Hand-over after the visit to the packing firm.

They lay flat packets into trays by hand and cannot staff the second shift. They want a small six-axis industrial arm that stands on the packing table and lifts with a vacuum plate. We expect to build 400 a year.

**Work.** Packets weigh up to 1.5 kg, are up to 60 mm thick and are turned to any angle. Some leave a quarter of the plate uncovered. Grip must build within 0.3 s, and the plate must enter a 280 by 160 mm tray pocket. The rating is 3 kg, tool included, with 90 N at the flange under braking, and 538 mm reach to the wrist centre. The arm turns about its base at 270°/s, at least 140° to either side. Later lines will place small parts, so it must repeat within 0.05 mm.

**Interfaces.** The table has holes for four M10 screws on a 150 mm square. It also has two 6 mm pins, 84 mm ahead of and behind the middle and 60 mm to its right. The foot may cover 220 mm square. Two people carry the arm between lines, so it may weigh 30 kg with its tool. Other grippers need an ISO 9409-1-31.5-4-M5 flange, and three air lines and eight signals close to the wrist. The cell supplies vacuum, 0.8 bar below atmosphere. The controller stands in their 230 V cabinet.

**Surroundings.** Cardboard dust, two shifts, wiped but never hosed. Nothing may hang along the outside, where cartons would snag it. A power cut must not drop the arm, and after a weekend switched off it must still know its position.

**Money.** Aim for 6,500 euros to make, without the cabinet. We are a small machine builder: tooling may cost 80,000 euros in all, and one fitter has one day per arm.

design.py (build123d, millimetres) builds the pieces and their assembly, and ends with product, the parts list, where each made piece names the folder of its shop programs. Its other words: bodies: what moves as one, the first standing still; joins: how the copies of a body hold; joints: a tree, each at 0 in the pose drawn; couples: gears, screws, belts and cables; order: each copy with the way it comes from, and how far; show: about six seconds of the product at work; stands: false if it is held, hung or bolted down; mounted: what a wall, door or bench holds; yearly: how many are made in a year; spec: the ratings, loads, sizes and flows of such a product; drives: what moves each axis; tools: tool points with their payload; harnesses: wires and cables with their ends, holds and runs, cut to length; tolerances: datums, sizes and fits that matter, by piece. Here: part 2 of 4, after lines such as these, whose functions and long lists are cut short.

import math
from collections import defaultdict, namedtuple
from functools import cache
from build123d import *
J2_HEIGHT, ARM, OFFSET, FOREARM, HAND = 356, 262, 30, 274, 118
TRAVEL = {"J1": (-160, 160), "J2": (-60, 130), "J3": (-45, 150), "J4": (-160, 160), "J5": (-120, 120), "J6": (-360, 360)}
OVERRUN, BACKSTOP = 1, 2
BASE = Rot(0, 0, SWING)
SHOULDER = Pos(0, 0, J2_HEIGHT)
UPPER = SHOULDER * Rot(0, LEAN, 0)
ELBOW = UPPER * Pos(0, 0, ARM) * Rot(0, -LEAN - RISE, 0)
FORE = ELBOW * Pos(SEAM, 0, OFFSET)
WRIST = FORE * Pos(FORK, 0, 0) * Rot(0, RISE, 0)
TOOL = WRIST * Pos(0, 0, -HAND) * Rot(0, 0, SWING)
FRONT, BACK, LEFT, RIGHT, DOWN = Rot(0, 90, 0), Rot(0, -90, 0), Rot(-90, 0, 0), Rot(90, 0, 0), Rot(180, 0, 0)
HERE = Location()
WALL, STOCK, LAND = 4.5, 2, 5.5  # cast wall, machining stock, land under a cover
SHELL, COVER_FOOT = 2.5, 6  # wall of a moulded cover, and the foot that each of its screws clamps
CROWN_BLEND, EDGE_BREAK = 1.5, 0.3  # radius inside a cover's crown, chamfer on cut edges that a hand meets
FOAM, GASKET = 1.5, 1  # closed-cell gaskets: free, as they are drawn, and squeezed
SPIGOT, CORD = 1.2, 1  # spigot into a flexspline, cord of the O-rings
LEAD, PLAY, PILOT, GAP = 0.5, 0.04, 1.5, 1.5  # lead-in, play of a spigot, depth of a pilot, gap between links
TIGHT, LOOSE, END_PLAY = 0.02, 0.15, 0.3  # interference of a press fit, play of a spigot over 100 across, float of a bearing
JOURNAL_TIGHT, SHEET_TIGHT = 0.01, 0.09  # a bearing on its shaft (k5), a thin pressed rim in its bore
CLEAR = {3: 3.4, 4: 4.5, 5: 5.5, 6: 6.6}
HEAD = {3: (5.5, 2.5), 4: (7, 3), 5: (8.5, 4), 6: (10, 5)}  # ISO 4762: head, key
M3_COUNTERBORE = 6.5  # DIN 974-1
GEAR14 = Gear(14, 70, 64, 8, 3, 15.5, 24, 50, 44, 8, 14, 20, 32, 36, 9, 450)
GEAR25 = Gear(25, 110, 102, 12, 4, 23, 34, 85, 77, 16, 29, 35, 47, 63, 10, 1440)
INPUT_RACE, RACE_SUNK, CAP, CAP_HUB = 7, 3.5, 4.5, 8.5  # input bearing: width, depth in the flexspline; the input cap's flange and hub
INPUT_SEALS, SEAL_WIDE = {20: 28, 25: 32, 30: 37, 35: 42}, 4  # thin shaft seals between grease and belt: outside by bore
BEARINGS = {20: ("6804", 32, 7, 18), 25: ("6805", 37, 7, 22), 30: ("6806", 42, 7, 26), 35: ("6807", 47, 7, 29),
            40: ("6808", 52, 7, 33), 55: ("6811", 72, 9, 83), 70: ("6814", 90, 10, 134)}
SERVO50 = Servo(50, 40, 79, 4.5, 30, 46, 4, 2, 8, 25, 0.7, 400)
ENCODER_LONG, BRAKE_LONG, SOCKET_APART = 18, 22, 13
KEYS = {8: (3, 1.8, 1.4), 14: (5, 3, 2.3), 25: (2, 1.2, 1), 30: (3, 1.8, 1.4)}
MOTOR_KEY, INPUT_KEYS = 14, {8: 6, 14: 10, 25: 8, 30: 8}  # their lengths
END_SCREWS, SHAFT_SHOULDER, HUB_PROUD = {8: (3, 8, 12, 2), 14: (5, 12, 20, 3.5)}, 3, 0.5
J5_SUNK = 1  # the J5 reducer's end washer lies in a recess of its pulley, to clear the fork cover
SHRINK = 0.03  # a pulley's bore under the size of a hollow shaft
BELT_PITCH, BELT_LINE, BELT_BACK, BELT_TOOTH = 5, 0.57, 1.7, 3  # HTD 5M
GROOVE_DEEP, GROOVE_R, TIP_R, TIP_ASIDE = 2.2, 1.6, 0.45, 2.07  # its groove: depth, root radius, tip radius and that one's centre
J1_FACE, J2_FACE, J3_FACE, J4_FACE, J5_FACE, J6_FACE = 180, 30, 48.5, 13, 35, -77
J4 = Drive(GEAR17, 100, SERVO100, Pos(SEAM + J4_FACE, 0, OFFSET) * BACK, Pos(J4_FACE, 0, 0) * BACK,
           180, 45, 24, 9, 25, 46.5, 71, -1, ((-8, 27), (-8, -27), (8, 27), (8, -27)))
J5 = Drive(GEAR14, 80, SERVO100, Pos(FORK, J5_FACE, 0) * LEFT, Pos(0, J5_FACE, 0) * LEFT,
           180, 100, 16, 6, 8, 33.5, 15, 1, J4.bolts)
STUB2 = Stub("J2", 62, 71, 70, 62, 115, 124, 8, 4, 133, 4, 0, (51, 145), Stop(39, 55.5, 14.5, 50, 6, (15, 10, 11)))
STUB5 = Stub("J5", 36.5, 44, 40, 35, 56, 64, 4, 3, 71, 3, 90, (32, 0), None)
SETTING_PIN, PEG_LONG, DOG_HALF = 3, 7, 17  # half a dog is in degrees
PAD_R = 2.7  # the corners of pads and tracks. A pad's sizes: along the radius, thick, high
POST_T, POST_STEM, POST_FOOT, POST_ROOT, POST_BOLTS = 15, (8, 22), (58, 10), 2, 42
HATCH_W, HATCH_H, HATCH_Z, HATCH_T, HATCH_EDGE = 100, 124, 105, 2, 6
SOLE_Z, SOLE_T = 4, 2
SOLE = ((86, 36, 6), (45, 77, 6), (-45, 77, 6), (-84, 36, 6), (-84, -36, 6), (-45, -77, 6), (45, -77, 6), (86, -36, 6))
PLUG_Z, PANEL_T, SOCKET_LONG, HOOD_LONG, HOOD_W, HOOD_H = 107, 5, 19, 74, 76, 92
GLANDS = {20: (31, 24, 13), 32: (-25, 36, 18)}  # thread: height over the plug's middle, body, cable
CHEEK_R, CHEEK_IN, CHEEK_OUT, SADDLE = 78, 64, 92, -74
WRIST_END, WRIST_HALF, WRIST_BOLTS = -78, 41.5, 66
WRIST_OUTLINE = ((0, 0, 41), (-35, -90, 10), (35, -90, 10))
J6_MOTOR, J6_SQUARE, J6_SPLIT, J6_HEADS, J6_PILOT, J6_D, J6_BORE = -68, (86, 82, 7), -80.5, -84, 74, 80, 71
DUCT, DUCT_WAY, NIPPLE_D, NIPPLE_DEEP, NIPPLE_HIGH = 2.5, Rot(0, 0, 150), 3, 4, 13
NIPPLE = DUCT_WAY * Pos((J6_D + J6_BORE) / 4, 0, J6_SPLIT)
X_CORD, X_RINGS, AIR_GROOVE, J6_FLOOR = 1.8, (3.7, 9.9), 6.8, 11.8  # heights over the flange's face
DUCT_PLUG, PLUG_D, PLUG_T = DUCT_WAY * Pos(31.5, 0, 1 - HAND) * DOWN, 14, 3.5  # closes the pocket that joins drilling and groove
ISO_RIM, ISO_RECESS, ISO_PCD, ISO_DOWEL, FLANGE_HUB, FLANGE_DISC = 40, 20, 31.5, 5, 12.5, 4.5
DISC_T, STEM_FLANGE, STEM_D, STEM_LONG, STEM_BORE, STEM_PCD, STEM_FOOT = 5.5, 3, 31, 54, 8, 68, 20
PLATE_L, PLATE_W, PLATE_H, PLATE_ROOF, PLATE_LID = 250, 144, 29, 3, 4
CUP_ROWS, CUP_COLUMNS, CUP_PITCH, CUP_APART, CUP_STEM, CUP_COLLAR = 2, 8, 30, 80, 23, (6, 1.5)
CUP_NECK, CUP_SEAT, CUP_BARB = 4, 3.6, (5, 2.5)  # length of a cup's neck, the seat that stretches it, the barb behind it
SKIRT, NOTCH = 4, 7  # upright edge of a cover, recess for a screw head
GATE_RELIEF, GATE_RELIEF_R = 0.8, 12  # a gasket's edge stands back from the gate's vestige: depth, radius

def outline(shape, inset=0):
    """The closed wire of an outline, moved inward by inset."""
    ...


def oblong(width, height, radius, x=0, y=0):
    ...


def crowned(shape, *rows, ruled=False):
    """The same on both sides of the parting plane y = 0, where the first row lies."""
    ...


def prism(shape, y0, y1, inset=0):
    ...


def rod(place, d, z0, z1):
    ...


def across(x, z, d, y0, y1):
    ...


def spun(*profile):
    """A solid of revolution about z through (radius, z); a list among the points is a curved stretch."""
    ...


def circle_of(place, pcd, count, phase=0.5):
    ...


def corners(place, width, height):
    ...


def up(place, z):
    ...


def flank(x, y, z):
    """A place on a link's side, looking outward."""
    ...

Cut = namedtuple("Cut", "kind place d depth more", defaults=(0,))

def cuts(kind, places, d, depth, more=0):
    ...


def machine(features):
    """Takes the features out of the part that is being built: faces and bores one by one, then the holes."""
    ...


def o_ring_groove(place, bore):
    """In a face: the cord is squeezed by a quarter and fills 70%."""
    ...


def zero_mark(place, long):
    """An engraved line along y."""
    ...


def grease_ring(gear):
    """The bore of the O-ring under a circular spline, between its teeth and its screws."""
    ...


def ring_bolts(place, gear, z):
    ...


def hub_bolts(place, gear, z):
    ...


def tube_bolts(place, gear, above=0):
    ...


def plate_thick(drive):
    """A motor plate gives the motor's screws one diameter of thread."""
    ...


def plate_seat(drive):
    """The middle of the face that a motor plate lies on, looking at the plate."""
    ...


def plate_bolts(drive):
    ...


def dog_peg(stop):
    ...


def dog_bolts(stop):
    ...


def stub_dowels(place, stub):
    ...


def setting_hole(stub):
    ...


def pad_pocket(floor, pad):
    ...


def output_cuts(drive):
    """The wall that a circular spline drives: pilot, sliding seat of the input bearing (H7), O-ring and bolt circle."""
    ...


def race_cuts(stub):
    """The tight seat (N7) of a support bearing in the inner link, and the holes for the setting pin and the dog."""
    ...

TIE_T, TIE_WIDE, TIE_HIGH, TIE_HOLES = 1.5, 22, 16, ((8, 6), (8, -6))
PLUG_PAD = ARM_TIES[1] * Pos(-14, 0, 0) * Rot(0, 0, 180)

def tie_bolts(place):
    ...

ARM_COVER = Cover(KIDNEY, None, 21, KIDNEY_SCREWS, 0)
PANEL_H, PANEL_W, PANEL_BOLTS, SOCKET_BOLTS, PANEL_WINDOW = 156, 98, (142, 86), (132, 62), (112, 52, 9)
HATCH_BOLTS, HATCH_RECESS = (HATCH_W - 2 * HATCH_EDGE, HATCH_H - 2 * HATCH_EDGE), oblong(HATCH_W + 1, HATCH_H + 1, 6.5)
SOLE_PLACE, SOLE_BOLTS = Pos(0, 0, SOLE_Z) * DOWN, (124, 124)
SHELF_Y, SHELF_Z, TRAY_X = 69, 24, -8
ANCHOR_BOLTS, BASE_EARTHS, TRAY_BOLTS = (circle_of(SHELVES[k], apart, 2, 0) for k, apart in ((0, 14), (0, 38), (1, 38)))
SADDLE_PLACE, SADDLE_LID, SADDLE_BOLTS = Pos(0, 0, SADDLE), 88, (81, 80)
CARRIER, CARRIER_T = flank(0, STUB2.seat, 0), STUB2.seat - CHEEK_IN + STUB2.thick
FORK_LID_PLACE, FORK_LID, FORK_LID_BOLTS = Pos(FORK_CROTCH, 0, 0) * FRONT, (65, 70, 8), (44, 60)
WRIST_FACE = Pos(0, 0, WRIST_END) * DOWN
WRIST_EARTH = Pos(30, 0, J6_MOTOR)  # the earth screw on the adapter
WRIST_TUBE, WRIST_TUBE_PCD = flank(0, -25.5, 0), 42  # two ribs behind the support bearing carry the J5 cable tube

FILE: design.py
@cache
def wrist_skin():
    with BuildPart() as skin:
        add(crowned(WRIST_OUTLINE, (0, -0.5), (35, 0.5), (39.5, 2), (WRIST_HALF, 5), ruled=True))
        split(bisect_by=Plane.XY.offset(WRIST_END - STOCK))
        add([flank(0, side * (STUB5.side + STOCK), 0) * Solid.make_cone(42, 43, 8) for side in (1, -1)], mode=Mode.SUBTRACT)
    return skin.part


@cache
def wrist_room():
    with BuildPart() as room:
        add(prism(((0, 0, 36.5), (-33, -59, 6), (33, -59, 6)), -27.5, J5_FACE - GEAR14.wall - STOCK))
        extrude(Pos(0, 0, -64) * Face(outline(oblong(76, 73, 8))), 18, dir=(0, 0, 1))
        add([rod(HERE, J6_PILOT - 3, WRIST_END - 6, -60), across(0, 0, GEAR14.race - 8, 20, 46), across(0, 0, 46, -46, -20),
             rod(NIPPLE, 8, -3, NIPPLE_HIGH + 9)])
        with Locations(*circle_of(up(WRIST_TUBE, STOCK), STUB5.bore, 2, 0)):
            Box(21, 8, 7 + STOCK, align=(Align.MIN, Align.CENTER, Align.MAX), mode=Mode.SUBTRACT)
    return room.part


WRIST_CUTS = [
    Cut("face", WRIST_FACE, 0, STOCK), Cut("seat", WRIST_FACE, J6_PILOT, 15, J6_PILOT - 4),
    *cuts("tap", corners(WRIST_FACE, WRIST_BOLTS, WRIST_BOLTS), 4, 10),
    *[Cut("recess", flank(0, side * (WRIST_HALF + 1), 0), 86, WRIST_HALF + 1 - STUB5.side, hole) for side, hole in ((1, 23), (-1, 45))],
    *race_cuts(STUB5), *output_cuts(J5)[:-1],
    # On its way to the J5 screws' seats the counterbore cuts a shallow flute in the support bearing's shoulder
    *[cut for z in (J5_FACE + STUB5.side - BEARINGS[STUB5.journal][2], GEAR14.wall + STOCK + 1)
      for cut in cuts("spot", hub_bolts(J5.moving * DOWN, GEAR14, z), M3_COUNTERBORE, STOCK + 1)],
    Cut("hole", flank(0, -WRIST_HALF, -47), 3, 2), *cuts("tap", circle_of(WRIST_TUBE, WRIST_TUBE_PCD, 2, 0), 3, 8)]


@cache
def make_wrist():
    with BuildPart() as part:
        add(wrist_skin())
        add(wrist_room(), mode=Mode.SUBTRACT)
        machine(WRIST_CUTS)
    return part.part


# ---------------------------------------------------------------- covers
DOME = ((0, 0), (0.3, 0.03), (0.58, 0.15), (0.8, 0.36), (0.94, 0.65), (1, 1))  # height and inset, as shares of the whole
RIM_BAND = ((0, 0), (0.2, 0.01), (0.62, 0.14))  # an arm cover's dome rises from a crease over a bevelled band


def cover_form(cover, wall=0):
    """A cover's outer body on z = 0, or with a wall the room under it."""
    low = -1 if wall else 0
    if cover.crown:
        form = Solid.make_loft([Pos(0, 0, low) * outline(cover.rim, wall), Pos(0, 0, SKIRT - 0.6 * wall) * outline(cover.rim, wall + 0.2),
                                Pos(0, 0, cover.high - wall) * outline(cover.crown, 0.3 * wall)], True)
        return form.fillet(CROWN_BLEND, form.faces().sort_by(Axis.Z)[-1].edges()) if wall else form
    reach = min(abs(r) for _, _, r in cover.rim) - 5

    def sections(rows):
        return [Pos(0, 0, low + (cover.high - wall - low) * height) * outline(cover.rim, wall + (reach - wall) * inset) for height, inset in rows]
    if cover is ARM_COVER:
        return Solid.make_loft(sections(RIM_BAND), True).fuse(Solid.make_loft(sections((RIM_BAND[-1], *DOME[3:]))))
    return Solid.make_loft(sections(DOME))


def screw_slots(cover):
    """The outline round each screw, open to the rim."""
    rim, slots = outline(cover.rim), []
    for screw in map(Vector, cover.screws):
        out = (rim.closest_points(screw)[0] - screw).normalized() * 8
        slots.append(((screw.X, screw.Y, NOTCH / 2), (screw.X + out.X, screw.Y + out.Y, NOTCH / 2 + 1)))
    return slots


def cover_notches(cover, grow=0):
    """The recess round each screw head; grown, the boss under it."""
    return [Solid.make_loft([Pos(0, 0, -2 if grow else SHELL) * outline(slot, -grow), Pos(0, 0, 25) * outline(slot, -grow - 0.8)], True)
            for slot in screw_slots(cover)]


def cover_feet(cover):
    """They stand on the casting, and set the gasket's squeeze."""
    return [Pos(x, y, -GASKET) * Solid.make_cone(COVER_FOOT / 2, COVER_FOOT / 2 + 0.1, GASKET) for x, y in cover.screws]


def cover_holes(cover):
    return [rod(Pos(x, y, 0), CLEAR[3], -GASKET, SHELL + 1) for x, y in cover.screws]


def cover_gate(cover):
    """The gate's place on the rim, and the way out from it."""
    out = Vector(1, 0).rotate(Axis.Z, cover.gate)
    return outline(cover.rim).closest_points(out * 1e6)[0], out


@cache
def make_cover(cover):
    with BuildPart() as part:
        add(cover_form(cover))
        add(cover_form(cover, SHELL).cut(*cover_notches(cover, 1.8)), mode=Mode.SUBTRACT)
        add(cover_notches(cover), mode=Mode.SUBTRACT)
        add(cover_feet(cover))
        add(cover_holes(cover), mode=Mode.SUBTRACT)
    return part.part


@cache
def make_left_arm_cover():
    with BuildPart() as part:
        add(make_cover(ARM_COVER))
        mirror(about=Plane.XZ, mode=Mode.REPLACE)
    return part.part


@cache
def make_gasket(cover):  # it passes inside the screws
    gate, out = cover_gate(cover)
    with BuildPart() as part:
        with BuildSketch(mode=Mode.PRIVATE) as window:
            add(Face(outline(cover.rim, 4.5)))
            with Locations(*cover.screws):
                Circle(NOTCH, mode=Mode.SUBTRACT)
        with BuildSketch():
            add(Face(outline(cover.rim)))
            add(window.sketch, mode=Mode.SUBTRACT)
            add([Face(outline(slot)) for slot in screw_slots(cover)], mode=Mode.SUBTRACT)
            with Locations(gate + out * (GATE_RELIEF_R - GATE_RELIEF)):
                Circle(GATE_RELIEF_R, mode=Mode.SUBTRACT)
        extrude(amount=FOAM)
    return part.part


# ---------------------------------------------------------------- turned pieces
# profile: (radius, z) counter-clockwise, with a third size where the corner is chamfered
Turned = namedtuple("Turned", "profile cuts")


def chamfered(profile):
    points = []
    for before, (r, z, *size), after in zip((profile[-1], *profile), profile, (*profile[1:], profile[0])):
        corner = Vector(r, z)
        points += [corner + (Vector(p[:2]) - corner).normalized() * size[0] for p in (before, after)] if size else [corner]
    return [(p.X, p.Y) for p in points]


def make_turned(piece):
    with BuildPart() as part:
        with BuildSketch(Plane.XZ):
            Polygon(*chamfered(piece.profile), align=None)
        revolve(axis=Axis.Z)
        machine(piece.cuts)
    return part.part


def cap_bore(gear, top):
    """The inside of an input cap: bore of the seal, sliding bearing seat (H7), and the spigot that centres it in the flexspline."""
    seal, race, nose, hub = INPUT_SEALS[gear.journal] / 2, gear.race / 2, gear.cup / 2 - 1, (gear.hub - PLAY) / 2
    deep = INPUT_RACE + END_PLAY - RACE_SUNK
    return ((seal, top, 0.3), (seal, deep), (race, deep), (race, -RACE_SUNK, 0.3), (nose, -RACE_SUNK), (nose, -SPIGOT),
            (hub, -SPIGOT, 0.3), (hub, 0))


def input_cap(gear):
    rim, hub = gear.d / 2 - 0.1, gear.race / 2 + 4
    return Turned((*cap_bore(gear, CAP_HUB), (rim, 0, 0.3), (rim, CAP, 0.3), (hub, CAP), (hub, CAP_HUB, LEAD)),
                  [o_ring_groove(DOWN, gear.hub + 4), *cuts("hole", ring_bolts(DOWN, gear, 0), CLEAR[gear.m], CAP + 1)])


def j2_carrier():
    gear, stub, deep = GEAR25, STUB2, STUB2.seat - CHEEK_IN
    top, spigot = CARRIER_T, (stub.spigot - LOOSE) / 2
    return Turned((*cap_bore(gear, top), (spigot, 0, LEAD), (spigot, deep), (stub.flange / 2, deep, 0.3), (stub.flange / 2, top, 0.3)),
                  [o_ring_groove(DOWN, gear.hub + 4), *cuts("tap", ring_bolts(DOWN, gear, 0), gear.m, top + 1.5),
                   *cuts("hole", circle_of(up(DOWN, -deep), stub.pcd, stub.n), CLEAR[stub.m], stub.thick + 1),
                   *cuts("ream", stub_dowels(up(DOWN, -deep), stub), stub.m, stub.thick + 1),
                   Cut("slot", Pos(0, stub.flange / 2 - 1.9, top), 4, stub.thick + 0.3, 50)])  # a flat that lets the motor out


def stop_angles(stub):
    """The bearings of the two pads' faces in a stub shaft's track."""
    low, high = TRAVEL[stub.joint]
    return stub.square - high - OVERRUN - DOG_HALF, stub.square - low + OVERRUN + DOG_HALF


def stub_pads(stub):
    stop, (_, thick, high) = stub.stop, stub.stop.pad
    return [Rot(0, 0, angle) * Pos((stop.inner + stop.outer) / 2 - 0.3, side * thick / 2, stub.side - stub.seat + high + 2) * DOWN
            for angle, side in zip(stop_angles(stub), (-1, 1))]


def stub_shaft(stub):  # its bearing floats on it, as the reducer alone locates the link
    deep, bore, journal = stub.seat - stub.side, stub.bore / 2, (stub.journal - PLAY / 2) / 2
    spigot = (stub.spigot - (LOOSE if stub.spigot > 100 else PLAY)) / 2
    end, face, flange = -deep - BEARINGS[stub.journal][2], up(DOWN, deep - 1), up(HERE, stub.thick)
    features = [*cuts("hole", circle_of(flange, stub.pcd, stub.n), CLEAR[stub.m], stub.thick + 1),
                *cuts("ream", stub_dowels(flange, stub), stub.m, stub.thick + 1)]
    if stop := stub.stop:
        top, (first, last) = stop.deep + 3.5 - deep, stop_angles(stub)
        back = (spigot - 0.2, stub.thick), (spigot - 0.2, top, 1.5), (bore, top, stop.inner - bore)
        features += [Cut("sector", face, stop.outer - stop.inner, stop.deep, ((stop.inner + stop.outer) / 2, -last - BACKSTOP, BACKSTOP - first)),
                     *(pad_pocket(place, stop.pad) for place in stub_pads(stub)), Cut("ream", up(setting_hole(stub), top), SETTING_PIN, top + deep)]
    else:
        back = ((bore, stub.thick, 4.5),)
        features.append(Cut("hole", flange * setting_hole(stub), CLEAR[SETTING_PIN], stub.thick + 1))
    return Turned(((bore, end, 1), (journal, end, LEAD), (journal, END_PLAY - deep), (journal + 1.7, END_PLAY - deep), (journal + 1.7, 1 - deep),
                   (spigot, 1 - deep, LEAD), (spigot, 0), (stub.flange / 2, 0, 0.3), (stub.flange / 2, stub.thick, 0.3), *back), features)


def dog_outline(stop):
    """Its ends lie on radii, and its back goes round the two screws."""
    inner, outer = (Vector(r, -PAD_R).rotate(Axis.Z, DOG_HALF) for r in (stop.inner + 1.5 + PAD_R, stop.outer - 0.6 - PAD_R))
    screws = [(place.position.X, place.position.Y, stop.outer - 0.5 - stop.bolts) for place in dog_bolts(stop)]
    return (inner.X, -inner.Y, PAD_R), (outer.X, -outer.Y, PAD_R), *screws, (outer.X, outer.Y, PAD_R), (inner.X, inner.Y, PAD_R)


def dog_high(stop):
    return stop.deep + 0.5


def dog_cuts(stub):
    stop, high, sunk = stub.stop, dog_high(stub.stop), stub.m + 0.5
    return [*cuts("spot", [up(p, high) for p in dog_bolts(stop)], HEAD[stub.m][0] + 0.5, sunk),
            *cuts("hole", [up(p, high - sunk) for p in dog_bolts(stop)], CLEAR[stub.m], high - sunk + 0.5)]


def peg_size(stop):
    return stop.peg - PLAY / 2


def make_dog(stub):  # its peg passes the stop's load to a reamed hole in the link
    with BuildPart() as part:
        extrude(Face(outline(dog_outline(stub.stop))), dog_high(stub.stop), dir=(0, 0, 1))
        add(rod(dog_peg(stub.stop), peg_size(stub.stop), -PEG_LONG, 0))
        machine(dog_cuts(stub))
    return part.part


TUBE_FLANGE, TUBE_WALL = 1.5, 1


def cable_tube(drive):  # its flange is notched for the heads of the reducer's screws
    gear = drive.gear
    outer, plug, rim = gear.bore / 2 - 0.3, (gear.race - 4 - LOOSE) / 2, gear.pcd / 2 + 0.5
    back, end = -gear.wall - TUBE_FLANGE, drive.pulley + drive.belt + 10
    return Turned(((outer - TUBE_WALL, end, 0.4), (outer - TUBE_WALL, back, 3), (rim, back), (rim, -gear.wall), (plug, -gear.wall),
                   (plug, -INPUT_RACE - 0.3, 0.3), (outer, -INPUT_RACE - 0.3), (outer, end, 0.3)),
                  [*cuts("hole", tube_bolts(HERE, gear, TUBE_FLANGE), CLEAR[3], TUBE_FLANGE + 1),
                   *cuts("hole", hub_bolts(DOWN, gear, -back), HEAD[gear.m][0] + 0.5, TUBE_FLANGE + 1)])


# The J5 tube turns with the wrist and lines the stub shaft. Under the fork cover the harness leaves it by a notch, is tied through a hole
# beside that, and goes round it as a clock spring. Length, wall, the notch's depth; the bearings of notch and tie
DRUM_LONG, DRUM_WALL, DRUM_NOTCH, DRUM_R = 50, 2, 16, STUB5.bore / 2 - 0.5
DRUM_EXIT, DRUM_TIE = 90, -5


def wrist_tube():
    bore, rim = DRUM_R - DRUM_WALL, (BEARINGS[STUB5.journal][1] - 2 - LOOSE) / 2
    return Turned(((bore, DRUM_LONG, LEAD), (bore, 0, 1.5), (rim, 0), (rim, TUBE_FLANGE), (DRUM_R, TUBE_FLANGE), (DRUM_R, DRUM_LONG, LEAD)),
                  [Cut("pocket", Rot(0, 0, DRUM_EXIT) * Pos(DRUM_R, 0, DRUM_LONG), 10, DRUM_NOTCH, oblong(26, 46, 5.5)),
                   Cut("hole", Rot(0, 0, DRUM_TIE) * Pos(DRUM_R, 0, DRUM_LONG - 10) * FRONT, 4, DRUM_WALL + 1),
                   *cuts("hole", circle_of(DOWN, WRIST_TUBE_PCD, 2, 0), CLEAR[3], TUBE_FLANGE + 1)])


J6_GEAR, J6_SERVO = Pos(0, 0, J6_FACE) * DOWN, Pos(0, 0, J6_MOTOR) * DOWN
J6_SUNK = 3.3  # counterbores under the motor's flange
J6_PASS, J6_COLLAR = 35, 36.4  # the adapter's bore lets the wave generator through, and a ring centres the motor in it
RING_LONG, RING_GLAND = 7.5, Pos(0, 0, J6_MOTOR - 4.75)  # an O-ring outside that ring and one inside it keep the grease in


def j6_corner():
    width, height, radius = J6_SQUARE
    return math.ceil(math.hypot(width / 2 - radius, height / 2 - radius) + radius)


def servo_bolts(place, servo, count):
    return circle_of(place * Rot(0, 0, 45), servo.pcd, count, 0)


def j6_adapter():
    top, pilot, low, hub = Pos(0, 0, J6_MOTOR), (J6_PILOT - PLAY) / 2, (J6_BORE - PLAY) / 2, GEAR14.hub / 2
    return Turned(((J6_COLLAR / 2, J6_MOTOR), (J6_COLLAR / 2, J6_MOTOR - 1), (J6_PASS / 2, J6_MOTOR - 1, 0.2),
                   (J6_PASS / 2, J6_FACE), (hub, J6_FACE), (hub, J6_SPLIT - PILOT, LEAD),
                   (low, J6_SPLIT - PILOT, 0.3), (low, J6_SPLIT), (j6_corner(), J6_SPLIT), (j6_corner(), WRIST_END), (pilot, WRIST_END),
                   (pilot, J6_MOTOR, LEAD)),
                  [*cuts("spot", hub_bolts(top, GEAR14, 0), M3_COUNTERBORE, J6_SUNK), *cuts("hole", hub_bolts(top, GEAR14, -J6_SUNK), CLEAR[3], 7),
                   *cuts("tap", [place * DOWN for place in servo_bolts(J6_SERVO, SERVO50, 2)], 4, 6.7), Cut("tap", WRIST_EARTH, 4, 8.5),
                   Cut("hole", top * Pos(0, 31, 0), 3, 15),  # lets the J6 housing breathe
                   Cut("pocket", up(NIPPLE, J6_MOTOR - J6_SPLIT), 6, J6_MOTOR - WRIST_END, oblong(10, 9, 4, 1)),
                   Cut("hole", up(NIPPLE, WRIST_END - J6_SPLIT), NIPPLE_D + 0.8, 3.5),
                   o_ring_groove(J6_GEAR, grease_ring(GEAR14)), Cut("gland", up(RING_GLAND, 0.75 * CORD), J6_PASS + 1.5 * CORD, 1.5 * CORD)])


def centring_ring():
    bore, seat, collar = SERVO50.spigot / 2, (J6_PASS - PLAY / 2) / 2, (J6_COLLAR - LOOSE) / 2
    return Turned(((bore + 0.75 * CORD, 0, 0.2), (bore + 0.75 * CORD, -1.3 * CORD), (bore, -1.3 * CORD), (bore, -RING_LONG), (seat, -RING_LONG, 0.6),
                   (seat, -1), (collar, -1), (collar, 0)), [])


def j6_housing():
    end, floor, bore = 1 - HAND, J6_FLOOR - HAND, ISO_RIM / 2 + LOOSE
    grooves = [(z, ISO_RIM + 3.1, 2) for z in X_RINGS] + [(AIR_GROOVE, 53, 2.6)]
    return Turned(((J6_BORE / 2, J6_SPLIT, 0.3), (J6_BORE / 2, floor), (bore, floor, 0.2), (bore, end, 0.3),
                   (J6_D / 2, end, 1), (J6_D / 2, J6_HEADS), (j6_corner(), J6_HEADS), (j6_corner(), J6_SPLIT)),
                  [*(Cut("gland", Pos(0, 0, z - wide / 2 - HAND) * DOWN, d, wide, 2 * bore) for z, d, wide in grooves),
                   Cut("spot", DUCT_PLUG, PLUG_D - 1, 9.5), Cut("recess", DUCT_PLUG, PLUG_D, PLUG_T),
                   Cut("hole", NIPPLE, DUCT, 29.5), Cut("ream", NIPPLE, NIPPLE_D, NIPPLE_DEEP), zero_mark(Pos(0, 30, end) * DOWN, 22)])


def j6_corner_holes(z):
    return cuts("hole", corners(Pos(0, 0, z), WRIST_BOLTS, WRIST_BOLTS), CLEAR[4], 5)


def make_squared(piece, z):
    """A turned piece whose flange is milled to the wrist's square."""
    with BuildPart() as part:
        add(make_turned(piece))
        with BuildSketch():
            RectangleRounded(*J6_SQUARE)
        extrude(amount=-HAND, mode=Mode.INTERSECT)
        machine(j6_corner_holes(z))
    return part.part


def tool_flange():  # ISO 9409-1-31.5-4-M5; the cross hole takes the vacuum from the J6 housing to the middle
    top, hub = FLANGE_HUB + FLANGE_DISC, (GEAR14.hub - PLAY) / 2
    return Turned(((0, top + SPIGOT), (0, 6), (ISO_RECESS / 2, 6), (ISO_RECESS / 2, 0, LEAD), (ISO_RIM / 2, 0, LEAD), (ISO_RIM / 2, FLANGE_HUB),
                   (GEAR14.d / 2, FLANGE_HUB, 0.3), (GEAR14.d / 2, top, 0.3), (hub, top), (hub, top + SPIGOT, 0.3)),
                  [*cuts("tap", circle_of(DOWN, ISO_PCD, 4), 5, 8), Cut("ream", DOWN * Pos(ISO_PCD / 2, 0, 0), ISO_DOWEL, 7),
                   Cut("hole", up(DOWN, -6), 5, 5), Cut("hole", up(Pos(-ISO_RIM / 2, 0, AIR_GROOVE) * Rot(0, -99, 0), 1), DUCT, ISO_RIM / 2 + 1),
                   zero_mark(Pos(0, ISO_RIM / 2 - 2, 0) * DOWN, 6),
                   o_ring_groove(Pos(0, 0, top), GEAR14.hub + 4), *cuts("tap", ring_bolts(HERE, GEAR14, top), 3, FLANGE_DISC + 1)])


STEM_SPIGOT, STEM_NOSE, DISC_RING, STEM_RING = 12, 10, 22, 15  # an O-ring in each joint of the vacuum's way
STEM_DOWEL, FOOT_DOWEL = Pos(STEM_PCD / 2, 0, 0), Pos(11.5, 0, 0)  # a 4 mm dowel in each, so that the tool goes back one way only
MANIFOLD_T, GALLERY_WIDE, GALLERY_DEEP, FILTER_T = 5, 4, 2.5, 0.5
MANIFOLD_TOP = PLATE_H - PLATE_LID - MANIFOLD_T


def tool_disc():
    spigot, bore, seat = (ISO_RECESS - PLAY) / 2, STEM_BORE / 2, STEM_SPIGOT / 2
    under = up(DOWN, DISC_T)
    return Turned(((bore, 4), (bore, 2.5 - DISC_T), (seat, 2.5 - DISC_T), (seat, -DISC_T, 0.3), (J6_D / 2, -DISC_T, 0.3), (J6_D / 2, 0, 0.3),
                   (spigot, 0), (spigot, 4, LEAD)),
                  [*cuts("hole", circle_of(under, ISO_PCD, 4), CLEAR[5], DISC_T + 1), *cuts("sink", circle_of(under, ISO_PCD, 4), 11.6, 0),
                   Cut("ream", under * Pos(ISO_PCD / 2, 0, 0), ISO_DOWEL, DISC_T + 1), *cuts("tap", circle_of(under, STEM_PCD, 4), 4, DISC_T + 1.5),
                   Cut("ream", under * STEM_DOWEL, 4, DISC_T + 1), o_ring_groove(HERE, DISC_RING), zero_mark(Pos(0, J6_D / 2 - 2, 0), 6)])


def tool_stem():
    """Its spigot goes on through the vacuum plate, and its nose into the manifold."""
    spigot, nose, bore, post = (STEM_SPIGOT - PLAY) / 2, (STEM_NOSE - PLAY) / 2, STEM_BORE / 2, STEM_D / 2
    foot, step = up(DOWN, STEM_LONG), -STEM_LONG - MANIFOLD_TOP + LOOSE
    end = step - MANIFOLD_T + GALLERY_DEEP
    return Turned(((bore, 2), (bore, end), (nose, end, 0.3), (nose, step), (spigot, step, 0.2), (spigot, -STEM_LONG), (post, -STEM_LONG, 0.3),
                   (post, -STEM_FLANGE, 2), (J6_D / 2, -STEM_FLANGE, 0.3), (J6_D / 2, 0, 0.3), (spigot, 0), (spigot, 2, 0.3)),
                  [*cuts("hole", circle_of(HERE, STEM_PCD, 4), CLEAR[4], STEM_FLANGE + 1), *cuts("tap", circle_of(foot, STEM_FOOT, 4), 4, 11),
                   Cut("ream", STEM_DOWEL, 4, STEM_FLANGE + 1), Cut("ream", foot * FOOT_DOWEL, 4, 5), o_ring_groove(HERE, STEM_RING)])


def pulley_radius(teeth):
    return teeth * BELT_PITCH / math.tau - BELT_LINE


# One flange on each pulley; the two of a belt have it on opposite sides. From z = 0: hub, flange, grooved rim, and hub again to its length.
# sunk: the depth of a recess for the end washer at z = 0
Pulley = namedtuple("Pulley", "teeth shaft hub rim long sunk", defaults=(0,))


def input_pulley(drive):
    return Pulley(drive.teeth, drive.shaft, 0, drive.belt + 1, drive.belt + 2, J5_SUNK if drive is J5 else 0)


def motor_pulley(drive):
    flange = drive.pulley - 1 - drive.face if drive.way > 0 else drive.face - drive.pulley - drive.belt - 3
    return Pulley(drive.teeth, drive.servo.shaft, flange - SHAFT_SHOULDER, drive.belt + 1, drive.servo.reach + HUB_PROUD - SHAFT_SHOULDER)


def pulley_blank(size):
    """On a hollow shaft, which has no shoulder, a lip in the bore stops at the shaft's end."""
    tip, bore, hub, top = pulley_radius(size.teeth), size.shaft / 2, size.shaft / 2 + 4, size.hub + 1 + size.rim
    if size.sunk:
        recess = END_SCREWS[size.shaft][2] / 2 + 0.5
        inside = (bore, size.long, 0.3), (bore, size.sunk), (recess, size.sunk), (recess, 0)
    elif size.shaft in END_SCREWS:
        inside = (bore, size.long, 0.3), (bore, 0, 0.3)
    else:
        inside = (bore - 1, size.long), (bore - 1, size.long - 1), (bore - SHRINK / 2, size.long - 1), (bore - SHRINK / 2, 0, 0.3)
    back = [(hub, 0), (hub, size.hub)] if size.hub else []
    nose = [(hub, top), (hub, size.long)] if size.long > top else []
    return Turned((*inside, *back, (tip + 2, size.hub), (tip + 2, size.hub + 0.8), (tip, size.hub + 1), (tip, top, 0.3), *nose), [])

def pulley_groove(teeth):
    """The outline of one groove on the x axis: root, tip round, two turns in the air, tip round."""
    tip = pulley_radius(teeth)
    x = math.sqrt((tip - TIP_R) ** 2 - TIP_ASIDE ** 2)
    return ((tip - GROOVE_DEEP + GROOVE_R, 0, GROOVE_R), (x, -TIP_ASIDE, -TIP_R), (x + 2.2, -TIP_ASIDE, GROOVE_R),
            (x + 2.2, TIP_ASIDE, GROOVE_R), (x, TIP_ASIDE, -TIP_R))


def keyway(shaft, z0, z1):
    wide, _, deep = KEYS[shaft]
    return Solid.make_box(shaft / 2 + deep, wide, z1 - z0, Plane((0, -wide / 2, z0)))


def make_pulley(size):  # HTD 5M
    with BuildPart() as part:
        add(make_turned(pulley_blank(size)))
        with BuildSketch(Plane.XY.offset(size.hub + 1)):
            with PolarLocations(0, size.teeth):
                add(Face(outline(pulley_groove(size.teeth))))
        extrude(amount=size.rim, mode=Mode.SUBTRACT)
        add(keyway(size.shaft, 0, size.long), mode=Mode.SUBTRACT)
    return part.part


# ---------------------------------------------------------------- flat and bent pieces
def make_sheet(shape, thickness, *holes, window=None, taps=()):
    """A flat piece from its outline, rows of (places, diameter) and an outline to leave open."""
    with BuildPart() as part:
        with BuildSketch():
            add(Face(outline(shape), [outline(window)] if window else None))
            for places, d in holes:
                with Locations(*places):
                    Circle(d / 2, mode=Mode.SUBTRACT)
        extrude(amount=thickness)
        machine(taps)
    return part.part


POST_HOLES = cuts("hole", [Pos(side * POST_BOLTS / 2, -POST_FOOT[1], POST_T / 2) * RIGHT for side in (1, -1)], CLEAR[6], POST_FOOT[1] + 1)


def make_stop_post(holes=POST_HOLES):
    with BuildPart() as part:
        with BuildSketch() as plan:
            Rectangle(*POST_STEM, align=(Align.CENTER, Align.MIN))
            Rectangle(*POST_FOOT, align=(Align.CENTER, Align.MAX))
            fillet(plan.vertices().sort_by_distance((0, 0, 0))[:2], POST_ROOT)
        extrude(amount=POST_T)
        machine(holes)
    return part.part


def motor_plate_taps(drive):
    return cuts("tap", servo_bolts(up(HERE, plate_thick(drive)), drive.servo, 4), drive.servo.m, plate_thick(drive) + 2)


def make_motor_plate(drive, tapped=True):
    xs, ys = zip(*drive.bolts)
    with BuildPart() as part:
        with BuildSketch():
            RectangleRounded(drive.servo.side + 2, drive.servo.side + 2, 3)
            with Locations(((min(xs) + max(xs)) / 2, 0)):
                RectangleRounded(max(xs) - min(xs) + 14, 2 * (max(ys) + plate_thick(drive)) + 3, 3)
            Circle(drive.servo.spigot / 2 + 0.15, mode=Mode.SUBTRACT)
            with Locations(*drive.bolts):
                SlotCenterToCenter(2.5, CLEAR[4], mode=Mode.SUBTRACT)
        extrude(amount=plate_thick(drive))
        machine(motor_plate_taps(drive) if tapped else [])
    return part.part


BOARD, BOARD_T, BOARD_BOLTS, STANDOFF = (64, 80, 3), 1.6, (54, 72), 8
CELL_X, CELL_PEGS = 19, ((-6, -23.24), (6, 23.24))  # the cell's holder
ANCHOR_T = 3  # the board's tray, and the two long brackets that take the harness's twist at J1 and J4
PANEL_TAPS = cuts("tap", corners(Pos(0, 0, PANEL_T), *SOCKET_BOLTS), 4, PANEL_T + 1.5)
TOOTHED_WASHERS = {4: (4.3, 8, 0.9), 5: (5.3, 10, 1)}
MOTOR_WASHER = (5.3, 9, 1)
# The vacuum plate is a light box. The cup plate closes it and carries an H of galleries, so that there is little air to draw
LID, HOLLOW = (oblong(PLATE_L - 2 * inset, PLATE_W - 2 * inset, r) for inset, r in ((1.2, 6), (9, 11)))
PLATE_WALL, ROW_LONG = 3, CUP_PITCH * (CUP_COLUMNS - 1)
GALLERIES = ((Pos(0, CUP_APART / 2, 0), ROW_LONG), (Pos(0, -CUP_APART / 2, 0), ROW_LONG), (Rot(0, 0, 90), CUP_APART))  # middle, length
SEAL_BAND, MANIFOLD_BOLTS = (12, 6), list(GridLocations(2 * CUP_PITCH, CUP_APART - 21, 4, 2))
MANIFOLD_CUTS = [
    *[Cut("pocket", place * DOWN, 8, GASKET, oblong(long + SEAL_BAND[0] + 0.4, SEAL_BAND[0] + 0.4, 6)) for place, long in GALLERIES],
    *[Cut("slot", up(place, GASKET) * DOWN, GALLERY_WIDE, GALLERY_DEEP - GASKET, long) for place, long in GALLERIES],
    *cuts("tap", [place * DOWN for place in MANIFOLD_BOLTS], 3, MANIFOLD_T + 1),
    Cut("spot", up(HERE, MANIFOLD_T), STEM_NOSE + 1.5 * CORD, 1.3 * CORD), Cut("spot", up(HERE, MANIFOLD_T), STEM_NOSE + 0.2, MANIFOLD_T - GALLERY_DEEP + 0.3)]
LID_BOLTS = [*GridLocations(75, PLATE_W - 10, 4, 2), *GridLocations(PLATE_L - 10, 0, 2, 1)]
CUPS = list(GridLocations(CUP_PITCH, CUP_APART, CUP_COLUMNS, CUP_ROWS))
CUP_TAPS = cuts("tap", [up(place, PLATE_LID) for place in CUPS], 5, PLATE_LID + 2)


def make_hatch():
    return make_sheet(oblong(HATCH_W, HATCH_H, 6), HATCH_T, (corners(HERE, *HATCH_BOLTS), CLEAR[3]))


def make_sole():
    return make_sheet(tuple((x, y, r - 0.5) for x, y, r in SOLE), SOLE_T, (corners(HERE, *SOLE_BOLTS), CLEAR[3]))


def make_panel(taps=PANEL_TAPS):
    return make_sheet(oblong(PANEL_H, PANEL_W, 6), PANEL_T, (corners(HERE, *PANEL_BOLTS), CLEAR[4]), window=oblong(*PANEL_WINDOW), taps=taps)


def make_fork_lid():
    return make_sheet(oblong(*FORK_LID), 1, (corners(HERE, *FORK_LID_BOLTS), CLEAR[3]))


def make_cup_plate(taps=CUP_TAPS):
    return make_sheet(LID, PLATE_LID, (LID_BOLTS + MANIFOLD_BOLTS, CLEAR[3]), taps=taps)


def make_manifold(features=MANIFOLD_CUTS):
    with BuildPart() as part:
        with BuildSketch() as plan:
            with GridLocations(0, CUP_APART - 6, 1, 2):
                Rectangle(ROW_LONG + 18, 23)
            Rectangle(18, CUP_APART)
            fillet(plan.vertices(), 5)
        extrude(amount=MANIFOLD_T)
        machine(features)
    return part.part


def make_plate_gasket():
    with BuildPart() as part:
        with BuildSketch():
            for wide, mode in zip(SEAL_BAND, (Mode.ADD, Mode.SUBTRACT)):
                for place, long in GALLERIES:
                    with Locations(place):
                        SlotCenterToCenter(long, wide, mode=mode)
        extrude(amount=FOAM)
    return part.part


def make_board():
    return make_sheet(oblong(*BOARD), BOARD_T, (corners(HERE, *BOARD_BOLTS), 3.2), ([(CELL_X + x, y) for x, y in CELL_PEGS], 2.64))


# Angle brackets: the upright's outer face is x = 0. foot: rectangles (x0, y0, x1, y1), with holes of one size.
# In the upright: windows (y, z, wide, high) and bores (y, z, d)
Bracket = namedtuple("Bracket", "t wide high foot holes hole windows bores", defaults=((), ()))


def seen_from(bracket, places):
    return [tuple((bracket.inverse() * place).position)[:2] for place in places]


CABLE_BRACKET = Bracket(TIE_T, TIE_WIDE, TIE_HIGH, ((2 * TIE_T, -11, 13, 11),), TIE_HOLES, CLEAR[3], ((0, TIE_HIGH - 6, 10, 4),))
# The base bracket stands behind the far hatch, its foot notched for a boss. Its ties, for the harness and the hoses, each pass two windows
BASE_TIE, BASE_TIES = Pos(-33, 50, SHELF_Z - ANCHOR_T) * Rot(0, 0, 90), ((29, 104), (-12, 104))
BASE_BRACKET = Bracket(ANCHOR_T, 80, 111, ((2 * ANCHOR_T, -40, 10, 40), (2 * ANCHOR_T, -40, 14, 31), (11, -46, 25, -20)),
                       seen_from(BASE_TIE, ANCHOR_BOLTS), CLEAR[4],
                       [(0, 55, 58, 78), *((y + side * 6, z, 3, 6) for y, z in BASE_TIES for side in (1, -1))])
ELBOW_TIE = up(plate_seat(J4), plate_thick(J4)) * Pos(-67, 21, 0)
ELBOW_NOTCH = 44  # the elbow bracket's tie lies in a notch in each edge
ELBOW_BRACKET = Bracket(ANCHOR_T, 10, 52, ((2 * ANCHOR_T, -5, 42, 5), (22, 1, 80, 11)), seen_from(ELBOW_TIE, plate_bolts(J4)[::2]), CLEAR[4],
                        [(y, ELBOW_NOTCH, 4, 6) for y in (5, -5)])
# The board faces the near hatch, through which its cell and plugs are reached
TRAY, TRAY_TIE = Pos(TRAY_X, -47, SHELF_Z - ANCHOR_T) * Rot(0, 0, -90), (-22, 30)
TRAY_EDGE = (-27, 76)  # a window for a tie round its rear edge
BOARD_PLACE, BOARD_HIGH = flank(TRAY_X, TRAY.position.Y, HATCH_Z), HATCH_Z - TRAY.position.Z
BOARD_TRAY = Bracket(ANCHOR_T, 66, BOARD_HIGH + 42, ((2 * ANCHOR_T, -33, 12, 33), (10, -25, 27, 25)), seen_from(TRAY, TRAY_BOLTS), CLEAR[4],
                     [(*TRAY_EDGE, 4, 6), *((TRAY_TIE[0], TRAY_TIE[1] + z, 6, 4) for z in (-5, 5))],
                     [(*tuple(p.position)[:2], 4.2) for p in corners(Pos(0, BOARD_HIGH, 0), *BOARD_BOLTS)])
# The harness parts in the upper arm: two plug pairs, and a union for each hose
PARTING, MOTOR_PAIR, SIGNAL_PAIR = PLUG_PAD * Pos(1, 56, 0) * Rot(0, 0, -90), (15.5, 26), (15.5, 12)
# The shrouded halves snap into their panel cut-outs by their ears.
# Molex Micro-Fit 43020-2000: body, ears, latch; Hirose DF11-28DEP: body, ears
PLUG_WINDOWS = ((*MOTOR_PAIR, 34.5, 7.7), (*MOTOR_PAIR, 38, 4.2), (MOTOR_PAIR[0], MOTOR_PAIR[1] + 4, 8, 8),
                (*SIGNAL_PAIR, 32.5, 7.7), (*SIGNAL_PAIR, 36, 4.2))
PLUG_BRACKET = Bracket(2, 74, 37, ((4, -37, 12, 37), (10, -2, 67, 14)), seen_from(PARTING, tie_bolts(PLUG_PAD)), CLEAR[3],
                       PLUG_WINDOWS, [(y, z, 8.2) for y in (-13, -29) for z in (12, 28)])
ARM_UNIONS = [PARTING * Pos(0, y, z) * BACK for y, z, _ in PLUG_BRACKET.bores]
# The saddle lid's lip closes the top of the J2 motor's window
SADDLE_SHEET = Bracket(1, 68, 14, ((2, -34, 5, 34), (4, -SADDLE_LID / 2, 2 * CHEEK_IN - 3, SADDLE_LID / 2)),
                       corners(Pos(CHEEK_IN, 0, 0), *SADDLE_BOLTS[::-1]), CLEAR[3])


def make_bracket(bracket):
    t = bracket.t
    with BuildPart() as part:
        with BuildSketch(Plane.XZ):
            with Locations((2 * t, 2 * t)):
                Circle(2 * t)
                Circle(t, mode=Mode.SUBTRACT)
            Rectangle(2 * t, 2 * t, align=Align.MIN, mode=Mode.INTERSECT)
            with Locations((0, 2 * t)):
                Rectangle(t, bracket.high - 2 * t, align=Align.MIN)
        extrude(amount=bracket.wide / 2, both=True)
        with BuildSketch():
            for x0, y0, x1, y1 in bracket.foot:
                with Locations((x0, y0)):
                    Rectangle(x1 - x0, y1 - y0, align=Align.MIN)
            with Locations(*bracket.holes):
                Circle(bracket.hole / 2, mode=Mode.SUBTRACT)
        extrude(amount=t)
        if bracket.windows:
            with BuildSketch(Plane.YZ):
                for y, z, wide, high in bracket.windows:
                    with Locations((y, z)):
                        Rectangle(wide, high)
                for y, z, d in bracket.bores:
                    with Locations((y, z)):
                        Circle(d / 2)
            extrude(amount=t, mode=Mode.SUBTRACT)
    return part.part


PLATE_UNDER = up(DOWN, PLATE_H)
PLATE_LEDGE = up(PLATE_UNDER, -PLATE_LID)
# Bays between the bosses of the cup plate's screws
BAYS = [(place, oblong(67, 24, 11)) for place in GridLocations(75, PLATE_W - 2 * PLATE_WALL - 24, 3, 2)]
BAYS += [(place, oblong(24, 56, 11)) for place in GridLocations(PLATE_L - 2 * PLATE_WALL - 24, 64, 2, 2)]
PLATE_CUTS = [Cut("pocket", PLATE_UNDER, 20, PLATE_H - PLATE_ROOF, HOLLOW),
              *[Cut("pocket", PLATE_UNDER * place, 20, PLATE_H - PLATE_ROOF, bay) for place, bay in BAYS],
              Cut("pocket", PLATE_UNDER, 10, PLATE_LID, tuple((x, y, r + 0.2) for x, y, r in LID)),
              *cuts("tap", [PLATE_LEDGE * p for p in LID_BOLTS], 3, 8), Cut("ream", up(DOWN, PLATE_ROOF), STEM_SPIGOT, PLATE_ROOF + 1),
              Cut("ream", up(DOWN, PLATE_ROOF) * FOOT_DOWEL, 4, PLATE_ROOF + 1),
              *cuts("hole", circle_of(up(DOWN, PLATE_ROOF), STEM_FOOT, 4), CLEAR[4], PLATE_ROOF + 1)]


def make_vacuum_plate():
    with BuildPart() as part:
        Box(PLATE_L, PLATE_W, PLATE_H, align=(Align.CENTER, Align.CENTER, Align.MAX))
        fillet(part.edges().filter_by(Axis.Z), 1)
        chamfer(part.faces().filter_by(Axis.Z).edges(), EDGE_BREAK)
        machine(PLATE_CUTS)
    return part.part


# ---------------------------------------------------------------- bought pieces
def make_round(*profile, features=()):
    return make_turned(Turned(profile, features))


def make_ring(bore, d, z0, z1):
    return make_round((bore / 2, z0), (d / 2, z0), (d / 2, z1), (bore / 2, z1))


def make_socket_head(m, length, head, key, deep):
    top = head[-1][1]
    with BuildPart() as part:
        add(make_round((0, -length), (0.38 * m, -length), (m / 2, 0.12 * m - length), *head, (0, top)))
        with BuildSketch(Plane.XY.offset(top)):
            RegularPolygon(key / 2, 6, major_radius=False)
        extrude(amount=-deep, mode=Mode.SUBTRACT)
    return part.part


def make_screw(m, length):  # ISO 4762
    d, key = HEAD[m]
    return make_socket_head(m, length, ((m / 2, 0), (d / 2, 0), (d / 2, m, m / 10)), key, 0.55 * m)


def make_button_screw(m, length):  # ISO 7380
    return make_socket_head(m, length, ((m / 2, 0), (0.95 * m, 0), (0.95 * m, 0.08 * m), (0.8 * m, 0.27 * m), (0.42 * m, 0.55 * m)), (m + 1) / 2, 0.35 * m)


def make_sunk_screw(m, length):  # ISO 10642
    return make_socket_head(m, length, ((m / 2, -0.62 * m), (1.12 * m, 0)), (m + 1) / 2, 0.4 * m)


def make_end_washer(shaft):
    m, _, d, thick = END_SCREWS[shaft]
    return make_round((CLEAR[m] / 2, 0), (d / 2, 0), (d / 2, thick, 0.3), (CLEAR[m] / 2, thick, 1.12 * m - CLEAR[m] / 2))


def make_key(wide, long):  # DIN 6885 B
    with BuildPart() as part:
        Box(long, wide, wide, align=(Align.CENTER, Align.CENTER, Align.MIN))
    return part.part


def key_place(shaft, z):
    """The middle of a key's seat in a shaft along z."""
    return Pos(shaft / 2 - KEYS[shaft][1], 0, z) * FRONT


def motor_key(servo):
    return key_place(servo.shaft, servo.reach - 1.5 - MOTOR_KEY / 2)


def input_key(drive):
    return key_place(drive.shaft, (drive.pulley + input_end(drive)) / 2)


def input_end(drive):
    """Where a wave generator's shaft ends: short of the end washer, so that this clamps the pulley, or at the pulley's lip."""
    size = input_pulley(drive)
    return drive.pulley + size.long - (size.sunk + HUB_PROUD if drive.shaft in END_SCREWS else 1)


def make_pin(d, length):  # ISO 2338, ISO 8734
    return make_round((0, 0), (d / 2, 0, d / 10), (d / 2, length, d / 10), (0, length))


def make_thin_nut(m, flats):  # ISO 4035
    with BuildPart() as part:
        with BuildSketch():
            RegularPolygon(flats / 2, 6, major_radius=False)
        extrude(amount=m / 2)
        Hole(m / 2)
    return part.part


def make_bearing(bore, inner):
    _, d, wide, _ = BEARINGS[bore]
    seat, land = (bore if inner else d) / 2, bore / 2 + 0.16 * (d - bore) + (0 if inner else 0.05)
    profile = (seat, wide), (seat, 0), (land, 0), (land, wide / 2 - 1.5), (land + 2, wide / 2), (land, wide / 2 + 1.5), (land, wide)
    return make_round(*profile[::1 if inner else -1])


def make_o_ring(bore, cord=CORD):
    with BuildPart() as part:
        Torus((bore + cord) / 2, cord / 2)
    return part.part


def roller_track(gear, gap):
    """The vee of the crossed roller bearing, upward."""
    r, z = gear.hub / 2 + gap, gear.length - gear.ring / 2
    return (r, z - 3), (r + 3, z), (r, z + 3)


def make_flexspline(gear):
    """The hat with the crossed roller bearing's outer ring."""
    low, top, hub, cup = gear.length - gear.ring, gear.length, gear.hub / 2, gear.cup / 2
    return make_round((hub + 3, low), (gear.d / 2, low, LEAD), (gear.d / 2, top), (hub, top), (hub, top - PILOT), (cup - 0.5, top - PILOT),
                      (cup - 0.5, 1), (cup, 1), (cup, top - 2.5), (hub + 0.05, top - 2.5), *roller_track(gear, 0.05)[::-1],
                      (hub + 0.05, low + 3), (hub + 3, low + 3),
                      features=cuts("hole", ring_bolts(HERE, gear, top), gear.m + 0.5, gear.ring + 1))


def make_circular_spline(gear):
    """The rigid ring with the crossed roller bearing's inner ring."""
    low, top, hub, cup = gear.length - gear.ring, gear.length - 3, gear.hub / 2, gear.cup / 2
    return make_round((cup + 0.05, 0), (hub, 0, 0.3), *roller_track(gear, 0), (hub, top), (cup + 1, top), (cup + 1, low), (cup + 0.05, low),
                      features=[*cuts("hole", hub_bolts(DOWN, gear, 0), gear.m + 0.5, low), *cuts("hole", hub_bolts(DOWN, gear, -low), gear.m, 10.5)])


def make_lip_seal(gear):
    return make_ring(gear.hub, gear.hub + 6, gear.length - gear.ring + 0.2, gear.length - gear.ring + 3)


def make_shaft_seal(bore, d, wide):  # its rubber case is 0.2 over its size; without lip and spring
    return make_ring(bore, d + 0.2, 0, wide)


def make_wave_generator(drive):
    gear, end = drive.gear, input_end(drive)
    journal, cam, shaft, shoulder = (gear.journal + JOURNAL_TIGHT) / 2, gear.cup / 2 - 0.55, (drive.shaft - PLAY / 2) / 2, gear.length - RACE_SUNK
    if drive.shaft == gear.journal:
        tip = (journal, end, 0.3), (gear.bore / 2, end)
    else:
        tip = (journal, drive.pulley, LEAD), (shaft, drive.pulley), (shaft, end, 0.3), (0, end), (0, gear.length), (gear.bore / 2, gear.length)
    with BuildPart() as part:
        add(make_round((gear.bore / 2, -INPUT_RACE + 0.2), (journal, -INPUT_RACE + 0.2, LEAD), (journal, 0), (journal + 1.5, 0),
                       (journal + 1.5, 1.5), (cam, 1.5), (cam, 8), (journal + 1.5, 8), (journal + 1.5, shoulder), (journal, shoulder), *tip))
        add(input_key(drive) * make_key(KEYS[drive.shaft][0], INPUT_KEYS[drive.shaft]), mode=Mode.SUBTRACT)
        if drive.shaft in END_SCREWS:
            m, screw, _, _ = END_SCREWS[drive.shaft]
            add(rod(HERE, m, end - screw, end), mode=Mode.SUBTRACT)
    return part.part


def make_j6_wave_generator():
    bore, cam, flange = SERVO50.shaft / 2, GEAR14.cup / 2 - 0.55, J6_FACE - J6_MOTOR
    start, end = flange + SHAFT_SHOULDER, flange + SERVO50.reach + HUB_PROUD
    with BuildPart() as part:
        add(make_round((bore, start, 0.3), (8, start), (8, 1.5), (cam, 1.5), (cam, 8), (8, 8), (8, end), (bore, end)))
        add(keyway(SERVO50.shaft, start, end), mode=Mode.SUBTRACT)
    return part.part


def servo_rooms(servo):
    """From the flange back: where the winding's room, the brake's and the encoder's end."""
    return -servo.length + ENCODER_LONG + BRAKE_LONG, -servo.length + ENCODER_LONG, -servo.length + 2


def servo_sockets(servo):
    return [Pos(servo.side / 2, y * SOCKET_APART / 2, ENCODER_LONG / 2 - servo.length) * FRONT for y in (1, -1)]


def make_stator(servo):
    """The servo's case with its winding, bearings, shaft seal and two sockets."""
    winding, brake, encoder = servo_rooms(servo)
    r, shaft = servo.side / 2, servo.shaft / 2
    with BuildPart() as part:
        with BuildSketch():
            RectangleRounded(servo.side, servo.side, 3)
            with Locations(*servo_bolts(HERE, servo, servo.n)):
                Circle(CLEAR[servo.m] / 2, mode=Mode.SUBTRACT)
        extrude(amount=-servo.flange)
        with BuildSketch():
            Rectangle(servo.side, servo.side)
            with PolarLocations(servo.pcd / 2 + 5, 4, 45):
                Circle(HEAD[servo.m][0] / 2 + 5.5, mode=Mode.SUBTRACT)
        extrude(amount=brake)
        add([rod(HERE, servo.spigot - PLAY, 0, 2.5), rod(HERE, servo.side - 6, -servo.length, brake)])
        with Locations((r / 2, 0, ENCODER_LONG / 2 - servo.length)):
            Box(r, 2 * SOCKET_APART - 1, 11)
        with Locations(*servo_sockets(servo)):
            Box(7.4, 10.4, 12.4, mode=Mode.SUBTRACT)
        add(spun((0, 3), (0, encoder), (r - 8, encoder), (r - 8, brake - 2), (shaft + 0.03, brake - 2), (shaft + 0.03, brake + 3), (r - 4, brake + 3),
                 (r - 4, winding - 3), (shaft + 0.03, winding - 3), (shaft + 0.03, winding), (r / 2 + 0.5, winding), (r / 2 + 0.5, -10),
                 (shaft + 1.53, -10), (shaft + 1.53, 3)), mode=Mode.SUBTRACT)
    return part.part


def make_rotor(servo):
    """Shaft, magnets and brake disc."""
    winding, brake, encoder = servo_rooms(servo)
    r, shaft, (m, screw, _, _) = servo.side / 2, (servo.shaft - PLAY / 2) / 2, END_SCREWS[servo.shaft]
    with BuildPart() as part:
        add(make_round((0, encoder + 5), (shaft, encoder + 5), (shaft, winding - 8), (r - 7, winding - 8), (r - 7, winding - 6), (shaft, winding - 6),
                       (shaft, winding + 0.1), (r / 2, winding + 0.1), (r / 2, -10.1), (shaft + 1.5, -10.1), (shaft + 1.5, SHAFT_SHOULDER),
                       (shaft, SHAFT_SHOULDER), (shaft, servo.reach, LEAD), (0, servo.reach)))
        add([motor_key(servo) * make_key(KEYS[servo.shaft][0], MOTOR_KEY), rod(HERE, m, servo.reach - screw, servo.reach)], mode=Mode.SUBTRACT)
    return part.part


def make_brake(servo):
    winding, brake, _ = servo_rooms(servo)
    r, bore = servo.side / 2 - 4, servo.shaft / 2 + 1
    return make_round((bore, brake + 3), (r, brake + 3), (r, winding - 3), (bore, winding - 3), (bore, winding - 5.9), (r - 2, winding - 5.9),
                      (r - 2, winding - 8.1), (bore, winding - 8.1))


def make_encoder(servo):
    _, brake, encoder = servo_rooms(servo)
    r, bore = servo.side / 2 - 8, servo.shaft / 2 + 0.5
    return make_round((0, encoder + 1), (r, encoder + 1), (r, brake - 2), (bore, brake - 2), (bore, encoder + 4), (0, encoder + 4))


SOCKET_FLANGE, INSERT, INSERT_APART, CONTACTS = 4.5, (44, 48, 16), 56, (6, 6, 7, 6)
# The metal web between the inserts has the earth terminal on its back, and in front the earth pin, which enters a sleeve in the hood
# before any contact makes, and leaves it last
EARTH_PIN, SOCKET_EARTH, SOCKET_THREAD = (4, 12), Pos(0, -10, 0) * DOWN, 9


def make_socket():
    with BuildPart() as part:
        with BuildSketch():
            RectangleRounded(SOCKET_BOLTS[0] + 9, HOOD_W, 4)
            with Locations(*corners(HERE, *SOCKET_BOLTS)):
                Circle(CLEAR[4] / 2, mode=Mode.SUBTRACT)
        extrude(amount=SOCKET_FLANGE)
        for width, long in ((HOOD_W, 11), (HOOD_W - 3, SOCKET_LONG)):
            with BuildSketch():
                RectangleRounded(123 - HOOD_W + width, width, 3)
            extrude(amount=long)
        with GridLocations(INSERT_APART, 0, 2, 1):
            Box(*INSERT[:2], 3 * SOCKET_LONG, mode=Mode.SUBTRACT)
        add(rod(HERE, EARTH_PIN[0], SOCKET_LONG, SOCKET_LONG + EARTH_PIN[1]))
        add(rod(SOCKET_EARTH, 4, -SOCKET_THREAD, 0), mode=Mode.SUBTRACT)
    return part.part


def make_insert():
    with BuildPart() as part:
        Box(*INSERT, align=(Align.CENTER, Align.CENTER, Align.MIN))
        with Locations((0, 0, INSERT[2])), GridLocations(*CONTACTS):
            Hole(1.2, 8)
    return part.part


def make_hood():  # its latches and its own inserts are left out
    """The plug's hood, with a pair of latch housings above and below."""
    upright = (Align.CENTER, Align.CENTER, Align.MIN)
    with BuildPart() as part:
        Box(HOOD_H, HOOD_W, HOOD_LONG, align=upright)
        Box(HOOD_H + 22, HOOD_W, 33, align=upright)
        with GridLocations(0, 37, 1, 2):
            Box(HOOD_H + 36, 30, 62, align=upright)
            Box(HOOD_H + 31, 25, 59.5, align=upright, mode=Mode.SUBTRACT)
        Box(HOOD_H + 17, HOOD_W - 6, 30.5, align=upright, mode=Mode.SUBTRACT)
        Box(HOOD_H - 5, HOOD_W - 6, HOOD_LONG - 8, align=upright, mode=Mode.SUBTRACT)
        Box(INSERT_APART - INSERT[0], HOOD_W, INSERT[2], align=upright)  # the web with the earth sleeve
        add(rod(HERE, EARTH_PIN[0], 0, INSERT[2]), mode=Mode.SUBTRACT)
        for thread, (x, _, _) in GLANDS.items():
            add(rod(Pos(x, 0, 0), thread, HOOD_LONG - 9, HOOD_LONG), mode=Mode.SUBTRACT)
    return part.part


def gland_long(thread):
    return 16 + thread // 2


def make_gland(thread):
    _, body, cable = GLANDS[thread]
    long = gland_long(thread)
    with BuildPart() as part:
        add(make_round((0, -8), (thread / 2, -8), (thread / 2, 0), (body / 2 - 1, 0), (body / 2 - 1, long, 3), (0, long)))
        for z, high in ((0, 5), (10, long - 15)):
            with BuildSketch(Plane.XY.offset(z)):
                RegularPolygon(body / 2, 6, major_radius=False)
                Circle(body / 2 + 1.2, mode=Mode.INTERSECT)
            extrude(amount=high)
        with Locations((0, 0, long)):
            Hole(cable / 2, LEAD)
    return part.part


def make_air_union():
    return make_round((2, -14), (3.4, -14), (3.4, -7), (4, -7), (4, 0), (6, 0), (6, 4), (4.5, 4), (4.5, 6), (2, 6))


def make_nipple():
    r = (NIPPLE_D + 2 * TIGHT) / 2
    return make_round((1.1, -NIPPLE_DEEP), (r, -NIPPLE_DEEP, 0.2), (r, NIPPLE_HIGH - 3), (r + 0.2, NIPPLE_HIGH - 3), (1.25, NIPPLE_HIGH), (1.1, NIPPLE_HIGH))


def make_duct_plug():  # DIN 443
    r = (PLUG_D + SHEET_TIGHT) / 2
    return make_round((0, 0), (r, 0, LEAD), (r, PLUG_T), (r - 1, PLUG_T), (r - 1, 1), (0, 1))


def make_user_socket():
    with BuildPart() as part:
        add(make_round((0, -10), (8, -10), (8, 0), (10, 0), (10, 3), (7.5, 3), (7.5, 7), (6, 7), (6, 0), (4, 0), (4, 5), (0, 5)))
        with Locations((0, 0, -10)):
            Box(5.4, 12.4, 9.4, mode=Mode.SUBTRACT)
    return part.part


def make_pad(pad):
    with BuildPart() as part:
        with BuildSketch():
            RectangleRounded(*pad[:2], PAD_R)
        extrude(amount=pad[2])
    return part.part


def make_filter():
    rim = (STEM_SPIGOT + SHEET_TIGHT) / 2
    return make_round((0, 0), (rim, 0), (rim, FILTER_T), (0, FILTER_T), features=cuts("hole", circle_of(up(HERE, FILTER_T), 4.4, 3), 3.2, 1))


def make_cup_stem():
    """The cup's neck is caught between a collar and a barb. A 0.4 mm restrictor keeps the vacuum up when the cup is uncovered."""
    r, back, neck = CUP_COLLAR[0] / 2, CUP_STEM - CUP_COLLAR[1], CUP_STEM + CUP_NECK
    collar = (1.5, back), (r, back, 0.3), (r, CUP_STEM), (CUP_SEAT / 2, CUP_STEM)
    barb = (CUP_SEAT / 2, neck), (CUP_BARB[0] / 2, neck), (1.3, neck + CUP_BARB[1]), (0.8, neck + CUP_BARB[1])
    return make_round((0.2, -4), (2.5, -4), (2.5, 0), (3.5, 0), (3.5, 2.5), (1.5, 2.5), *collar, *barb, (0.8, -3), (0.2, -3))


def make_cup():
    folds = [(r + out, z + rise) for r, z in ((6.2, 2.8), (6.8, 5.6), (6.8, 8.4), (6.4, 11.2)) for out, rise in ((-0.4, -0.7), (0, 0), (-0.4, 0.7), (-1.5, 1.4))]
    return make_round((1.5, 0), (3, 0), (4.4, 1), *folds, (4.4, 13.6), (5.2, 14.9), (7.5, 16.1), (7.5, 16.5), (6.7, 16.5), (4.6, 15.4), (3.5, 13.6),
                      (3.5, CUP_NECK), (1.5, CUP_NECK))


# ---------------------------------------------------------------- where each copy goes, and in what order
PLACES, BODIES, JOINS, ORDER, JOINTS, COUPLES, DRIVES, MOTORS, EARTHS = defaultdict(list), defaultdict(list), [], [], [], [], [], {}, {}
FRAMES = {"base": BASE, "shoulder": SHOULDER, "upper arm": UPPER, "elbow": ELBOW, "forearm": FORE, "wrist": WRIST, "tool": TOOL}
# N m rated and peak, which reducer and motor both give with the input's seals dragging, and to which the drives limit the current; degrees a second
RATINGS = {"J1": (34, 74, 270), "J2": (67, 157, 203), "J3": (34, 74, 270), "J4": (17, 43, 324), "J5": (7.8, 23, 324), "J6": (5.3, 16, 324)}


def spot(place, x=0, y=0, z=0):
    return [round(v, 3) for v in (place * Pos(x, y, z)).position]


def way(place, x=0, y=0, z=1):
    return [round(v, 6) for v in (place * Pos(x, y, z)).position - place.position]


def fit(piece, body, *places):
    """Sets copies of a piece on a body and gives their names."""
    names = [f"{piece}-{len(PLACES[piece]) + k + 1}" for k in range(len(places))]
    PLACES[piece] += places
    BODIES[body] += names
    return names


def put(names, place, travel, steps=ORDER):
    """A step of the order: the copies come in along the place's z."""
    steps.append({"put": names, "from": way(place), "travel": travel})
    return names


def mount(piece, body, places, travel, steps=ORDER):
    return put(fit(piece, body, *places), places[0], travel, steps)
